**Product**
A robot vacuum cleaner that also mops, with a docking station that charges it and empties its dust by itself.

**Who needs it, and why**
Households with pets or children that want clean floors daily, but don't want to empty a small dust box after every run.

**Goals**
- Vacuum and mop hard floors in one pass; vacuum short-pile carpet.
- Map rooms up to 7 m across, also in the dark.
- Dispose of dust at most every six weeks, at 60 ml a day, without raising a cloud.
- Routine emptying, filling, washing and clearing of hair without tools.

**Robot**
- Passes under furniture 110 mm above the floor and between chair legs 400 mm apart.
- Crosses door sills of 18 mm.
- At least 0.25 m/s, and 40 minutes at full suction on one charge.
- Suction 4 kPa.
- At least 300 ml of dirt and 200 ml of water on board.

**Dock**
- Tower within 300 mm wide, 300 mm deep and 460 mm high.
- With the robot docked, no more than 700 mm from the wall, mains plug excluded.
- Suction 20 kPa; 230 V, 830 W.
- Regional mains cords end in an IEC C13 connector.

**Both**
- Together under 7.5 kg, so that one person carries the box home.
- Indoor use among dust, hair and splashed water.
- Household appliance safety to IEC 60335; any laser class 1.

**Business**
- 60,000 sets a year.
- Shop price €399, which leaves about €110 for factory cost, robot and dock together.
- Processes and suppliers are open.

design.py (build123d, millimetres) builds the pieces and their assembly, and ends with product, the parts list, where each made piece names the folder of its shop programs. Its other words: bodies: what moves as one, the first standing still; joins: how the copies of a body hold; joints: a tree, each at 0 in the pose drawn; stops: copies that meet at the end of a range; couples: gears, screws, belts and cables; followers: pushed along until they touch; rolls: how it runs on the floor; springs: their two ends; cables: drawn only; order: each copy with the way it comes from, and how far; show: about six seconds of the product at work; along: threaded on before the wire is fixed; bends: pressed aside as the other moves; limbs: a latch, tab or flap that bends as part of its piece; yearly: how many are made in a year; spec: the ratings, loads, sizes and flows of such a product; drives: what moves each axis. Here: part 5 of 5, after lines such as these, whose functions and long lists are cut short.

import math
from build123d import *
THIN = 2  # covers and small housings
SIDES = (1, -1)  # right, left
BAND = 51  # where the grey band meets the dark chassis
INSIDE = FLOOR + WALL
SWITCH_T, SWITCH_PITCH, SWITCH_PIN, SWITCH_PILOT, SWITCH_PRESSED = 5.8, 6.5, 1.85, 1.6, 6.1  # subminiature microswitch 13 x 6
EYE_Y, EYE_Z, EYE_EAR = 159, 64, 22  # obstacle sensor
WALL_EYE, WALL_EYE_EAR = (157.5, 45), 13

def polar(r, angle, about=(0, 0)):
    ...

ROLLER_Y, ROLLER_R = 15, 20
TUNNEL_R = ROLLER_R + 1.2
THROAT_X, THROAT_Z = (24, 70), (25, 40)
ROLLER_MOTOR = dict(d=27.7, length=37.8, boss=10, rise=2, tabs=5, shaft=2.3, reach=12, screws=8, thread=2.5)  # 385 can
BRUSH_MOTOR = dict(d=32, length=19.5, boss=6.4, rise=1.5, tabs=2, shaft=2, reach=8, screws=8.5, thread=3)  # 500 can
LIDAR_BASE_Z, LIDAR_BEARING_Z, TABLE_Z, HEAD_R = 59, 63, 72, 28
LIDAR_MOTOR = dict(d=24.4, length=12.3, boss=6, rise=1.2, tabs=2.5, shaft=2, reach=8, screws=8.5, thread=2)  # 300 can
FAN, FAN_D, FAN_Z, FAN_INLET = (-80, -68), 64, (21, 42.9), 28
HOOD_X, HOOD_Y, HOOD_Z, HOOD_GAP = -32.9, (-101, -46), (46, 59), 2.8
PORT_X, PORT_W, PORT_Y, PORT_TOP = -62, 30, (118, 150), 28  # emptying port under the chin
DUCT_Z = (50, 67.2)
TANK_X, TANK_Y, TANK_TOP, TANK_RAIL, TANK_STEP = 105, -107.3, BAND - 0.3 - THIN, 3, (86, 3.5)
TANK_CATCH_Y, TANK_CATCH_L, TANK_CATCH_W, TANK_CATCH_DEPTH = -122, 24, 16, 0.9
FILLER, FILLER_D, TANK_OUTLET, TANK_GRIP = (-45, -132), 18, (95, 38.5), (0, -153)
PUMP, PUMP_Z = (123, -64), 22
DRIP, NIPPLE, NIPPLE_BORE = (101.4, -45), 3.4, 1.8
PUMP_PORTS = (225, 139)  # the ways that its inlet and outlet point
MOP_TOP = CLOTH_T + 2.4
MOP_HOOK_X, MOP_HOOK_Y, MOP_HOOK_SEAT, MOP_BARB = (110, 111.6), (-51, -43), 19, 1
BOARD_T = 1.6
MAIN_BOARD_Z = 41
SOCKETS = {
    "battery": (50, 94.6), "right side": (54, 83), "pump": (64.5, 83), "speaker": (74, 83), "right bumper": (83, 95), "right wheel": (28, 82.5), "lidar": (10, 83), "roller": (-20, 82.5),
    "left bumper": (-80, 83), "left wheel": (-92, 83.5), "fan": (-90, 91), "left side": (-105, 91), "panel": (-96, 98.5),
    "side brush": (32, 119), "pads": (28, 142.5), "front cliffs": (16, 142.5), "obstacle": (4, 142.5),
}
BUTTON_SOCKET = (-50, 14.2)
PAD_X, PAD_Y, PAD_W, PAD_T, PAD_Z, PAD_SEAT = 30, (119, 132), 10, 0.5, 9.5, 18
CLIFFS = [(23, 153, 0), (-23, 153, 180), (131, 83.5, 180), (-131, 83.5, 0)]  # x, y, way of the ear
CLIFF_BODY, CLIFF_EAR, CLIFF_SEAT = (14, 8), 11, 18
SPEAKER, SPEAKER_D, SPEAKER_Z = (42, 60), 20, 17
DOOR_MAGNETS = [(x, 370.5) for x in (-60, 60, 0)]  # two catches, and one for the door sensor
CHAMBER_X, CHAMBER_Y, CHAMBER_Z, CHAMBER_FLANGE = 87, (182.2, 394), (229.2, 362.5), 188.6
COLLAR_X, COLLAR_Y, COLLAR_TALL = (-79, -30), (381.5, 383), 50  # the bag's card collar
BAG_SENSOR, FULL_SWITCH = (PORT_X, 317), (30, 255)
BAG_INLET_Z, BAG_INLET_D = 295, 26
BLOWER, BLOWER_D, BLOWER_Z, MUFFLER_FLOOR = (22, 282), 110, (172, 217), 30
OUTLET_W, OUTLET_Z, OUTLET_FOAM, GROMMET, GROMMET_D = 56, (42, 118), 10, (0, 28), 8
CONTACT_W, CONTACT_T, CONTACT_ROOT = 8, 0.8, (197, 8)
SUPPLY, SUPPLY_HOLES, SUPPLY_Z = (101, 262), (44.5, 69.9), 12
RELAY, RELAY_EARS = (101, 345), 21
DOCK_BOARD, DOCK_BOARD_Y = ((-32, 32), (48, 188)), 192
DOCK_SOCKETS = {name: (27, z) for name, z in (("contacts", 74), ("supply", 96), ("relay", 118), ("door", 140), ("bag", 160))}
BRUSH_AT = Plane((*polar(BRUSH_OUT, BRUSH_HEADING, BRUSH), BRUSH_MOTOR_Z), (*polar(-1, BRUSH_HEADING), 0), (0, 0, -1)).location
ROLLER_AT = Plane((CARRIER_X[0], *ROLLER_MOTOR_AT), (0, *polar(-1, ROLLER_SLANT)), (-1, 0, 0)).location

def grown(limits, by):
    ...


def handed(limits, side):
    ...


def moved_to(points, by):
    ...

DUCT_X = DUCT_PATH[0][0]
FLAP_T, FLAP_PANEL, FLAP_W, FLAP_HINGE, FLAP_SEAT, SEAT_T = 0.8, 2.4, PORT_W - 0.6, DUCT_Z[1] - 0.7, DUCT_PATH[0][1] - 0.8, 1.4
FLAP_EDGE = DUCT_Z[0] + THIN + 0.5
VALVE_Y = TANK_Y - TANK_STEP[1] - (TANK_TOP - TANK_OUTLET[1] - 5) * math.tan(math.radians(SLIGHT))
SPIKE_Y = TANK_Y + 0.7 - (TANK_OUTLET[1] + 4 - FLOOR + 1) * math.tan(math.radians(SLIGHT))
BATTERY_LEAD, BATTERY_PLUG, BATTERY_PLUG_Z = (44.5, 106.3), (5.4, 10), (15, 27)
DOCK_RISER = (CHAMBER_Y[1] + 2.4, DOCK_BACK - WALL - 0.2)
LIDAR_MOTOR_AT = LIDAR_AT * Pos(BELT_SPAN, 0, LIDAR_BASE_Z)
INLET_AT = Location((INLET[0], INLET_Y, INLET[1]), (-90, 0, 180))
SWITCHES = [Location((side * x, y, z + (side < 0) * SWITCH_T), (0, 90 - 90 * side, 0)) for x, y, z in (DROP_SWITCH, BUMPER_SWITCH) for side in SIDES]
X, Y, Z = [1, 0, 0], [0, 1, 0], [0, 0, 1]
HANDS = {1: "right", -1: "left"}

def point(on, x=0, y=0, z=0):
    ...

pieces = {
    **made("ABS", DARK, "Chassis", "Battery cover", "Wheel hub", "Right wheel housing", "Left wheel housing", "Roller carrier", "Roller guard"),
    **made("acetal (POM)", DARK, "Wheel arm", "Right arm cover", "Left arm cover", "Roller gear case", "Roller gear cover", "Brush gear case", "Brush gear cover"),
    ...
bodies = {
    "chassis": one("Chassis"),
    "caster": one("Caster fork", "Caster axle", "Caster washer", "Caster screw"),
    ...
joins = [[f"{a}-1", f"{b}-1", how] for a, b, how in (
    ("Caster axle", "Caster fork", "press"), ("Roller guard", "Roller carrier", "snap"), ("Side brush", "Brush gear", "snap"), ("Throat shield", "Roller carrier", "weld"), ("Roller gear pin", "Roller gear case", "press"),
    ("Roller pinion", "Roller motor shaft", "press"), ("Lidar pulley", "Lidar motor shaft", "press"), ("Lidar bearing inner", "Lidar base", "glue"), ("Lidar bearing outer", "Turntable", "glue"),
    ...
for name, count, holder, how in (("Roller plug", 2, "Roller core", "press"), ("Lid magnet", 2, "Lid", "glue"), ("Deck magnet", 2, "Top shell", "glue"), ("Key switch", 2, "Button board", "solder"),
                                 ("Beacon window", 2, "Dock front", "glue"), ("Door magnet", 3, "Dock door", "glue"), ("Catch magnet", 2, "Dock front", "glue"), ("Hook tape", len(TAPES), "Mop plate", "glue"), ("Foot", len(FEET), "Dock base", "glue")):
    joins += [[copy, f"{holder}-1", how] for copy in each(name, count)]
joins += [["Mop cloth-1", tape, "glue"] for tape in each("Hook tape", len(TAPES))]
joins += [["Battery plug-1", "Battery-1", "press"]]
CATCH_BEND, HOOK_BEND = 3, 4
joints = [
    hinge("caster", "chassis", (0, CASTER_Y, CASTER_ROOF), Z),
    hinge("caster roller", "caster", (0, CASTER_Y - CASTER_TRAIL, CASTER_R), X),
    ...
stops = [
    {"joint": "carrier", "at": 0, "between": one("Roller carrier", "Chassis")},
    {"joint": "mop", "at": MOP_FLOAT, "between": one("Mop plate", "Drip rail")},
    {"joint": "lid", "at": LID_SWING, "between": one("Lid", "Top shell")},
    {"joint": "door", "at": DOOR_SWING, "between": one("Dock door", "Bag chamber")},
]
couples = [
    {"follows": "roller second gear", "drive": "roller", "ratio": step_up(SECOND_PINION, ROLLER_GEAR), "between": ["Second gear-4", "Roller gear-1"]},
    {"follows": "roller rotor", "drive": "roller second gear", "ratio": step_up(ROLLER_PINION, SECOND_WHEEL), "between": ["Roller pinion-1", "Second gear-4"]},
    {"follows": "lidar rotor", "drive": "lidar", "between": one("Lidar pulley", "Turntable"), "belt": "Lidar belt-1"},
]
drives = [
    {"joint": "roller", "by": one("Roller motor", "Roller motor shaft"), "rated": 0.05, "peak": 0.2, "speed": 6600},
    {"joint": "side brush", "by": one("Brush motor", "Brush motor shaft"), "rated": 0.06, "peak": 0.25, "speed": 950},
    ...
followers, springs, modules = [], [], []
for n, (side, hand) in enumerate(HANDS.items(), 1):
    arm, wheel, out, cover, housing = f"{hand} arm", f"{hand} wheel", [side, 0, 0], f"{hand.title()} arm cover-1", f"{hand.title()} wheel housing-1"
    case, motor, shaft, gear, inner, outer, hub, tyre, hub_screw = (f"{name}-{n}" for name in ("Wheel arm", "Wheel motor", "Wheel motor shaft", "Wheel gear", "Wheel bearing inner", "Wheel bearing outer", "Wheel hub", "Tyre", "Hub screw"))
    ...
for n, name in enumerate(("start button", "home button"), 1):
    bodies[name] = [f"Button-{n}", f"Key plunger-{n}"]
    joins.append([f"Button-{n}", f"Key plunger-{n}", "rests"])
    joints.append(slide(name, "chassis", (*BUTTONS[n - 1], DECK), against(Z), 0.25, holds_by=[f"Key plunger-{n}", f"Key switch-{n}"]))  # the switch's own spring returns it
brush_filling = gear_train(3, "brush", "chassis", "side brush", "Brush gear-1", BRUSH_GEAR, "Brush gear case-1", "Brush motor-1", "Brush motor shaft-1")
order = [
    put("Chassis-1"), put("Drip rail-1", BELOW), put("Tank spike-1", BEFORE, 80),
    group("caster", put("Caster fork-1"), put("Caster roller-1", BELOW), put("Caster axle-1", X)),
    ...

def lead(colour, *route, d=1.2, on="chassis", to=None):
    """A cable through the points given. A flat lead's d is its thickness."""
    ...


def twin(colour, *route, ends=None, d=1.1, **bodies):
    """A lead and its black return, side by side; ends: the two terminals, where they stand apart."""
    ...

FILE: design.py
def tabs(motor, on):
    return [point(on, side * motor["d"] / 3, 0, -motor["length"] - motor["tabs"]) for side in SIDES]


def plugged(socket):
    """The first two points of a lead that rises out of a socket of the main board."""
    return [(*SOCKETS[socket], MAIN_BOARD_Z + BOARD_T + rise) for rise in (0.3, 5)]


def battery_lead(colour, pole):
    """From its pole of the socket, round a loop and down to the battery's plug; the loop lets the plug come 50 out of the belly."""
    x, y, z = BATTERY_LEAD[0], BATTERY_LEAD[1] + 3 * pole, 65.5 - 2 * pole
    socket = [(px + 3.96 * pole, py + 0.5, pz) for px, py, pz in plugged("battery")]
    return lead(colour, *socket, (50 + 3.96 * pole, 95, 59), (58 + 2 * pole, 95, z), (76, 96, z), (84, 103, z), (76, 111, z), (54, y + 2, z), (x, y, 55), (x, y, BATTERY_PLUG_Z[1]), d=1.5)


def dock_plugged(socket):
    x, z = DOCK_SOCKETS[socket]
    return [(x + out, DOCK_BOARD_Y - 1.5, z) for out in (0, 10)]


def on_side(side, *route):
    return [(side * x, y, z) for x, y, z in route]


def switch_tabs(switch, way):
    """The common and the normally open tab of a microswitch, in the order in which its two leads lie."""
    return [point(switch, x, -5, SWITCH_T / 2) for x in (-5.08, 0)][::way]


# Rails. Robot: battery 14.4 V, fused at 5 A, 3.7 A while cleaning at top suction; 5 V 2 A from an AP63205, which the power switch or the dock enables; 3.3 V 0.8 A from an AMS1117.
#   Wheel motors: a DRV8871 each on 14.4 V, limited to 1.9 A; the encoders on 3.3 V share the wheels' six-way leads. Roller motor: a DRV8870, limited to 1.8 A.
#   Side brush (14.4 V, 0.6 A stalled), lidar motor (5 V, 0.3 A) and pump (5 V, 0.2 A): an AO3400A each. Fan: 14.4 V 2.5 A, its own driver, PWM and speed lines.
#   Roller and side brush each have a shunt, by which the controller stops them when they jam.
#   Navigation computer 5 V 0.3 A, lidar coil 5 V 0.3 A. Cliff, wall, obstacle, index and bin sensors, bumper and drop switches and the keys: 3.3 V, to the controller's inputs.
#   There is no stop button: either key, a drop switch or the power switch stops all drives.
#   The pads feed a CN3765 with 24 V 0.9 A, which charges at 1 A up to 16.7 V, but only while the controller reads the pack's thermistor and keeps pulsing its enable.
# Dock: 230 V through the inlet's 6.3 A fuse to the supply (24 V 1.25 A) and, through the relay, to the blower (3.5 A), whose frame is earthed.
#   The dock board switches the contacts and the relay's coil, the latter only while the door is shut and a bag is in that is not full; those sensors are on 5 V.
TO_DROP_SWITCH = [(112, 52, 63), (117, 40, 62.1), (121.5, 35.8, 62.1), (126, 35.2, 62.1)]
TO_SIDE_CLIFF = [(120, 86, 49), (129, 84, 35), (*CLIFFS[2][:2], CLIFF_SEAT + THIN)]
TO_ENCODER = [(94.7, 74.2, 43), (94.7, 71.5, 38.3), (94.7, 69, 37)]
RIGHT_TRUNK = [*plugged("right side"), (59, 86.5, 52.5), (85, 88, 55)]
TO_RIGHT_WHEEL = [*plugged("right wheel"), (32, 77, 52.5), (50, 72.5, 52.5), (84, 74, 52), (92.5, 74.5, 49), *TO_ENCODER]
TO_LEFT_WHEEL = [*plugged("left wheel"), (-93.3, 79, 52.3), (-94.6, 74.4, 47.6), *on_side(-1, *TO_ENCODER)]
# What hangs from the top shell has plugs of its own and a service loop, so that the shell lifts 100 with all of them plugged in.
BUMPER_LOOP = [(81, 70, 60), (82, 45, 62), (90, 36, 62), (98, 46, 63), (99, 78, 65)]
LIDAR_LOOP = [*plugged("lidar"), (9, 87, 53), (8, 98, 58), (11, 116, 60), (21, 123, 60.5), (30, 113, 60), (28, 94, 57.5), (24, 76, 55.5)]
PANEL_LOOP = [(-95, 93, 58), (-92, 68, 67), (-92, 38, 67.5), (-83, 28, 67.5), (-75, 38, 67.5), (-74, 56, 67), (-66, 59, 66.5), (-58, 43, 65.5)]
OBSTACLE_LOOP = [(2.5, 138, 54), (-6, 122, 57), (-18, 106, 58), (-32, 106, 59), (-38, 120, 60), (-34, 137, 61), (-20, 144, 62), (-5, 145, 62), (2.5, 148.5, 62)]
TO_BAG = [*dock_plugged("bag"), (70, 197, 166), (95, 220, 185), (100, 300, 215), (95, 392, 240), (70, 416, 252)]
LIVE, EARTH, NEUTRAL = (point(INLET_AT, x, y, -32) for x, y in ((-7, 3), (0, 7), (7, 3)))
GROMMET_AT = moved_to([GROMMET], BLOWER)[0]


def to_blower(angle, tab):
    """Up through the muffler's grommet to a tab of the blower."""
    x, y = (round(v, 2) for v in polar(1.2, angle, GROMMET_AT))
    return [(x, y, MUFFLER_FLOOR - 4), (x, y, MUFFLER_FLOOR + 7), (BLOWER[0] + 0.7 * tab, 305, 70), (BLOWER[0] + tab, 303, BLOWER_Z[0] - 76)]


cables = [
    *[battery_lead(colour, pole) for colour, pole in (("red", -1), ("white", 0), ("black", 1))],  # the white one is the thermistor's
    lead("red", *plugged("pads"), (29.5, 147, 52.5), (31, 151.5, 47.5), (31, 149, 30), (PAD_X, 141.6, PAD_SEAT + PAD_T)),
    lead("black", *plugged("pads"), (26.5, 147.3, 52.5), (21, 151, 47), (0, 150.5, 34), (-23, 148, 29), (-PAD_X, 141.6, PAD_SEAT + PAD_T)),
    *twin("red", *TO_RIGHT_WHEEL, to="right arm"),
    *twin("red", *TO_LEFT_WHEEL, to="left arm"),
    lead("grey", *[(x + 2, y, z) for x, y, z in TO_RIGHT_WHEEL], d=1, to="right arm"),  # the encoders' four cores
    lead("grey", *[(x - 2, y, z) for x, y, z in TO_LEFT_WHEEL], d=1, to="left arm"),
    *twin("red", *plugged("roller"), (-17.5, 80, 52), (-14.5, 76, 49), (-13.5, 70, 41), (-16, 57, 33), (-24, 51.5, 30), ends=tabs(ROLLER_MOTOR, ROLLER_AT), to="carrier"),
    *twin("red", *plugged("side brush"), (34, 121, 56), (42, 125, 62.5), (54, 129, 64), ends=tabs(BRUSH_MOTOR, BRUSH_AT)),
    *twin("red", *plugged("fan"), (-92, 86, 56), (-96, 60, 57), (-96, 0, 45), (-96, -18, 28), (-94, -29, 18.5), (-91, -41, 17.3), (-88, -49.7, 17.5)),
    *twin("red", *plugged("pump"), (68, 80.5, 53.5), (86, 68, 56), (98, 48, 55.5), (100.5, 0, 54), (101, -35, 56), (108, -52, 64), (117.5, -60.5, 67.5), (*PUMP, PUMP_Z + 40)),
    *twin("white", *plugged("speaker"), (73, 79, 50.5), (69, 74.5, 47), (60, 69, 37), (48, 63, 28), (*SPEAKER, SPEAKER_Z + 5)),
    *twin("white", *LIDAR_LOOP, (22.3, 61, 53.5), (22, 53.8, 58.5), (22, 53.8, 63), (22, 54.2, LIDAR_BEARING_Z + 5)),
    *twin("red", *LIDAR_LOOP, (31, 60, 53), (41, 46, 48), (50, 43.5, 40.5), (58, 49, 38.5), ends=tabs(LIDAR_MOTOR, LIDAR_MOTOR_AT)),
    *twin("white", *LIDAR_LOOP, (14, 63, 53.5), (0, 56, 53), (-4, 53, 57), (-4, 53, 60), (-4, 53, 63.5), d=0.8),
    *twin("grey", *plugged("panel"), *PANEL_LOOP, (-50.5, 23, 64.8), (BUTTON_SOCKET[0], 16, 64.4)),
    *twin("white", *plugged("obstacle"), *OBSTACLE_LOOP, (4, EYE_Y - 5, 62)),
    *twin("white", *plugged("right bumper"), (82.5, 91, 54), *BUMPER_LOOP, (101, 100, 64), ends=switch_tabs(SWITCHES[2], 1)),
    *twin("white", *plugged("right bumper"), (82.5, 91, 54), *BUMPER_LOOP, (108, 88, 66), (124, 86, 66), (140, 78, 65), (151, 69, 64), (156.5, 57, 65), (WALL_EYE[0], WALL_EYE[1] + 7, 65)),
    *twin("white", *plugged("left bumper"), (-80, 80, 54), *on_side(-1, *BUMPER_LOOP, (101, 100, 64)), ends=switch_tabs(SWITCHES[3], -1)),
    *twin("white", *plugged("front cliffs"), (17.5, 147, 52.5), (19, 151.7, 47.5), (21, 153.5, 30), (*CLIFFS[0][:2], CLIFF_SEAT + THIN)),
    *twin("white", *plugged("front cliffs"), (13.5, 147, 52.5), (7, 151.5, 49), (-8, 153, 38), (-19, 154, 28), (*CLIFFS[1][:2], CLIFF_SEAT + THIN)),
    *twin("white", *RIGHT_TRUNK, (106, 88, 55), *TO_SIDE_CLIFF),
    *twin("white", *RIGHT_TRUNK, (103, 79, 62), *TO_DROP_SWITCH, ends=switch_tabs(SWITCHES[0], -1)),
    *twin("white", *plugged("left side"), (-110.5, 89, 53), *on_side(-1, *TO_SIDE_CLIFF)),
    *twin("white", *plugged("left side"), (-106, 88, 57), (-108, 77, 63), *on_side(-1, *TO_DROP_SWITCH), ends=switch_tabs(SWITCHES[1], 1)),
    lead("clear", (TANK_OUTLET[0], VALVE_Y - 13, TANK_OUTLET[1]), (90, -133, 37.5), (78, -136, 34.5), (35, -122, 21), (0, -113.5, 15.5), d=4, on="tank"),  # water hoses
    lead("clear", (TANK_OUTLET[0], SPIKE_Y + 9, TANK_OUTLET[1]), (96.5, -94, TANK_OUTLET[1]), (107.5, -80, TANK_OUTLET[1]), (*polar(15, PUMP_PORTS[0], PUMP), TANK_OUTLET[1]), d=4),
    lead("clear", (*polar(15, PUMP_PORTS[1], PUMP), TANK_OUTLET[1]), (105, -48.2, 35), (101.6, -45.2, 26), (*DRIP, INSIDE + 8), d=4),
    # All mains parts stand on the dock's base, and are wired before its back goes on.
    lead("brown", LIVE, (88.5, 388, 34.5), (91, 372, 52), (93.5, 360, 56), (94, 354, SUPPLY_Z + 34), d=2, on="dock"),
    lead("brown", LIVE, (86, 386, 31), (80, 360, 33), (80, 325, 36), (92, 304, 35), (97, 296, SUPPLY_Z + 12), d=2, on="dock"),
    lead("blue", NEUTRAL, (74, 385, 33), (75, 355, 39), (80, 320, 43), (99, 303, 38), (105, 296, SUPPLY_Z + 12), d=2, on="dock"),
    lead("brown", (108, 354, SUPPLY_Z + 34), (104, 358, 60), (86, 362, 61), (66, 348, 36), (47, 326, 18), (30, 313, 17.5), *to_blower(0, 7), d=2, on="dock"),
    lead("blue", NEUTRAL, (70, 385, 30), (40, 350, 19), (20, 324, 15), (19, 314, 18), *to_blower(120, -7), d=2, on="dock"),
    lead("green", EARTH, (79, 386, 36), (60, 356, 25), (36, 324, 13), (24, 310, 15), *to_blower(240, 0), d=2, on="dock"),
    *twin("red", *dock_plugged("supply"), (70, 200, 85), (96, 220, 45), (101, 228, SUPPLY_Z + 12), d=1.5, on="dock"),
    *twin("white", *dock_plugged("relay"), (80, 205, 115), (108, 260, 85), (RELAY[0], 325, 62), ends=[(x, 336, SUPPLY_Z + 34) for x in (108, 94)], on="dock"),
    lead("red", *dock_plugged("contacts"), (46, 196, 62), (40, 203, 30), (PAD_X, 201.3, CONTACT_ROOT[1] + CONTACT_T), d=1.5, on="dock"),
    lead("black", *dock_plugged("contacts"), (47, 198, 62), (32, 208, 38), (-15, 206, 26), (-PAD_X, 201.3, CONTACT_ROOT[1] + CONTACT_T), d=1.5, on="dock"),
    *twin("white", *dock_plugged("door"), (70, 196, 148), (98, 200, 166), (104, 201, 205), (104, 201, 345), (95, 200, 380), (66, 199, 391), (20, 200, 391), (3, 202, 380), *[(DOOR_MAGNETS[2][0], y, DOOR_MAGNETS[2][1]) for y in (193, 188, 184.4)], d=0.8, on="dock"),
    *twin("white", *TO_BAG, (40, 418, 255), ends=[(FULL_SWITCH[0] + x, CHAMBER_Y[1] + 13, FULL_SWITCH[1]) for x in (-4, 4)], d=0.8, on="dock"),
    *twin("white", *TO_BAG, (35, 414, 280), (0, 407, 315), (-42, 405, 321), (-59, 402, 318), *[(BAG_SENSOR[0], COLLAR_Y[1] + y, BAG_SENSOR[1]) for y in (13, 9.5)], d=0.8, on="dock"),
]
FLAP_Y = FLAP_SEAT + FLAP_T / 2
CLEANING = {"roller": -2880, "side brush": 1080, "fan": 7200}
limbs = [
    {"name": "flap", "of": "Flap valve-1", "box": [[DUCT_X - FLAP_W / 2 - 0.2, FLAP_SEAT - 0.2, FLAP_EDGE - 0.3], [DUCT_X + FLAP_W / 2 + 0.2, FLAP_SEAT + FLAP_PANEL + 0.2, FLAP_HINGE - 1.2]], "at": [DUCT_X, FLAP_Y, FLAP_HINGE - 1.2], "axis": X, "range": [0, 70]},
    {"name": "tank catch", "of": "Chassis-1", "box": [[-TANK_CATCH_W / 2 - 0.5, TANK_CATCH_Y - TANK_CATCH_L + 1, TANK_TOP], [TANK_CATCH_W / 2 + 0.5, TANK_CATCH_Y + 2.2, BAND + THIN + 0.5]], "at": [0, TANK_CATCH_Y - TANK_CATCH_L + 1, BAND + THIN / 2], "axis": X, "range": [0, CATCH_BEND]},
    *[{"name": f"{hand} mop hook", "of": "Mop plate-1", "box": [[min(xs), MOP_HOOK_Y[0] - 0.5, MOP_TOP + 0.5], [max(xs), MOP_HOOK_Y[1] + 0.5, MOP_HOOK_SEAT + 7]], "at": [side * sum(MOP_HOOK_X) / 2, sum(MOP_HOOK_Y) / 2, MOP_TOP + 0.5], "axis": [0, -side, 0], "range": [0, HOOK_BEND]}
      for side, hand in HANDS.items() for xs in [handed(grown(MOP_HOOK_X, MOP_BARB + 0.5), side)]],
]

product = {
    "name": "Robot vacuum and mop with self-emptying dock",
    "yearly": 60000,
    "pieces": pieces,
    "bodies": bodies,
    "joins": joins,
    "joints": joints,
    "stops": stops,
    "couples": couples,
    "followers": followers,
    "springs": springs,
    "bends": [["Throat wiper-1", "Throat shield-1"], ["Side brush-1", "Dock base-1"], ["Dock contact-1", "Charging pad-1"], ["Dock contact-2", "Charging pad-2"]],
    "limbs": limbs,
    "cables": cables,
    "drives": drives,
    "rolls": {"along": Y, "wheels": [["right wheel", "Tyre-1"], ["left wheel", "Tyre-2"], ["caster roller", "Caster roller-1"]]},
    "order": order,
    "show": [
        {"move": {"roll": -450, "dock": 450, "lidar": 1440}, "seconds": 1.6, "steady": True},
        {"move": {"roll": -210, "dock": 210, "lidar": 2880, **CLEANING}, "seconds": 1.6, "steady": True},
        {"move": {"roll": 0, "dock": 0, "lidar": 3960}, "seconds": 1.2, "steady": True},
        {"move": {"blower": 3600, "flap": 70}, "light": True, "seconds": 0.8},
        {"move": {"flap": 0, "lid": 40, "door": 70}, "seconds": 1.2},
    ],
    "spec": {
        "grams": 6400,
        "volts": 230,
        "watts": 830,
        "flows": [
            {"of": "air", "bar": -0.04, "in": [sum(THROAT_X) / 2, ROLLER_Y - TUNNEL_R - 2, sum(THROAT_Z) / 2], "out": [*FAN, HOOD_Z[0] + 5], "bore": 8},  # from the roller to the fan
            {"of": "air", "bar": -0.2, "in": [DUCT_X, FLAP_Y + 10, sum(DUCT_Z) / 2], "out": [PORT_X, sum(DOCK_RISER) / 2, BAG_INLET_Z], "bore": 12},  # from the bin's flap to the bag
        ],
    },
}
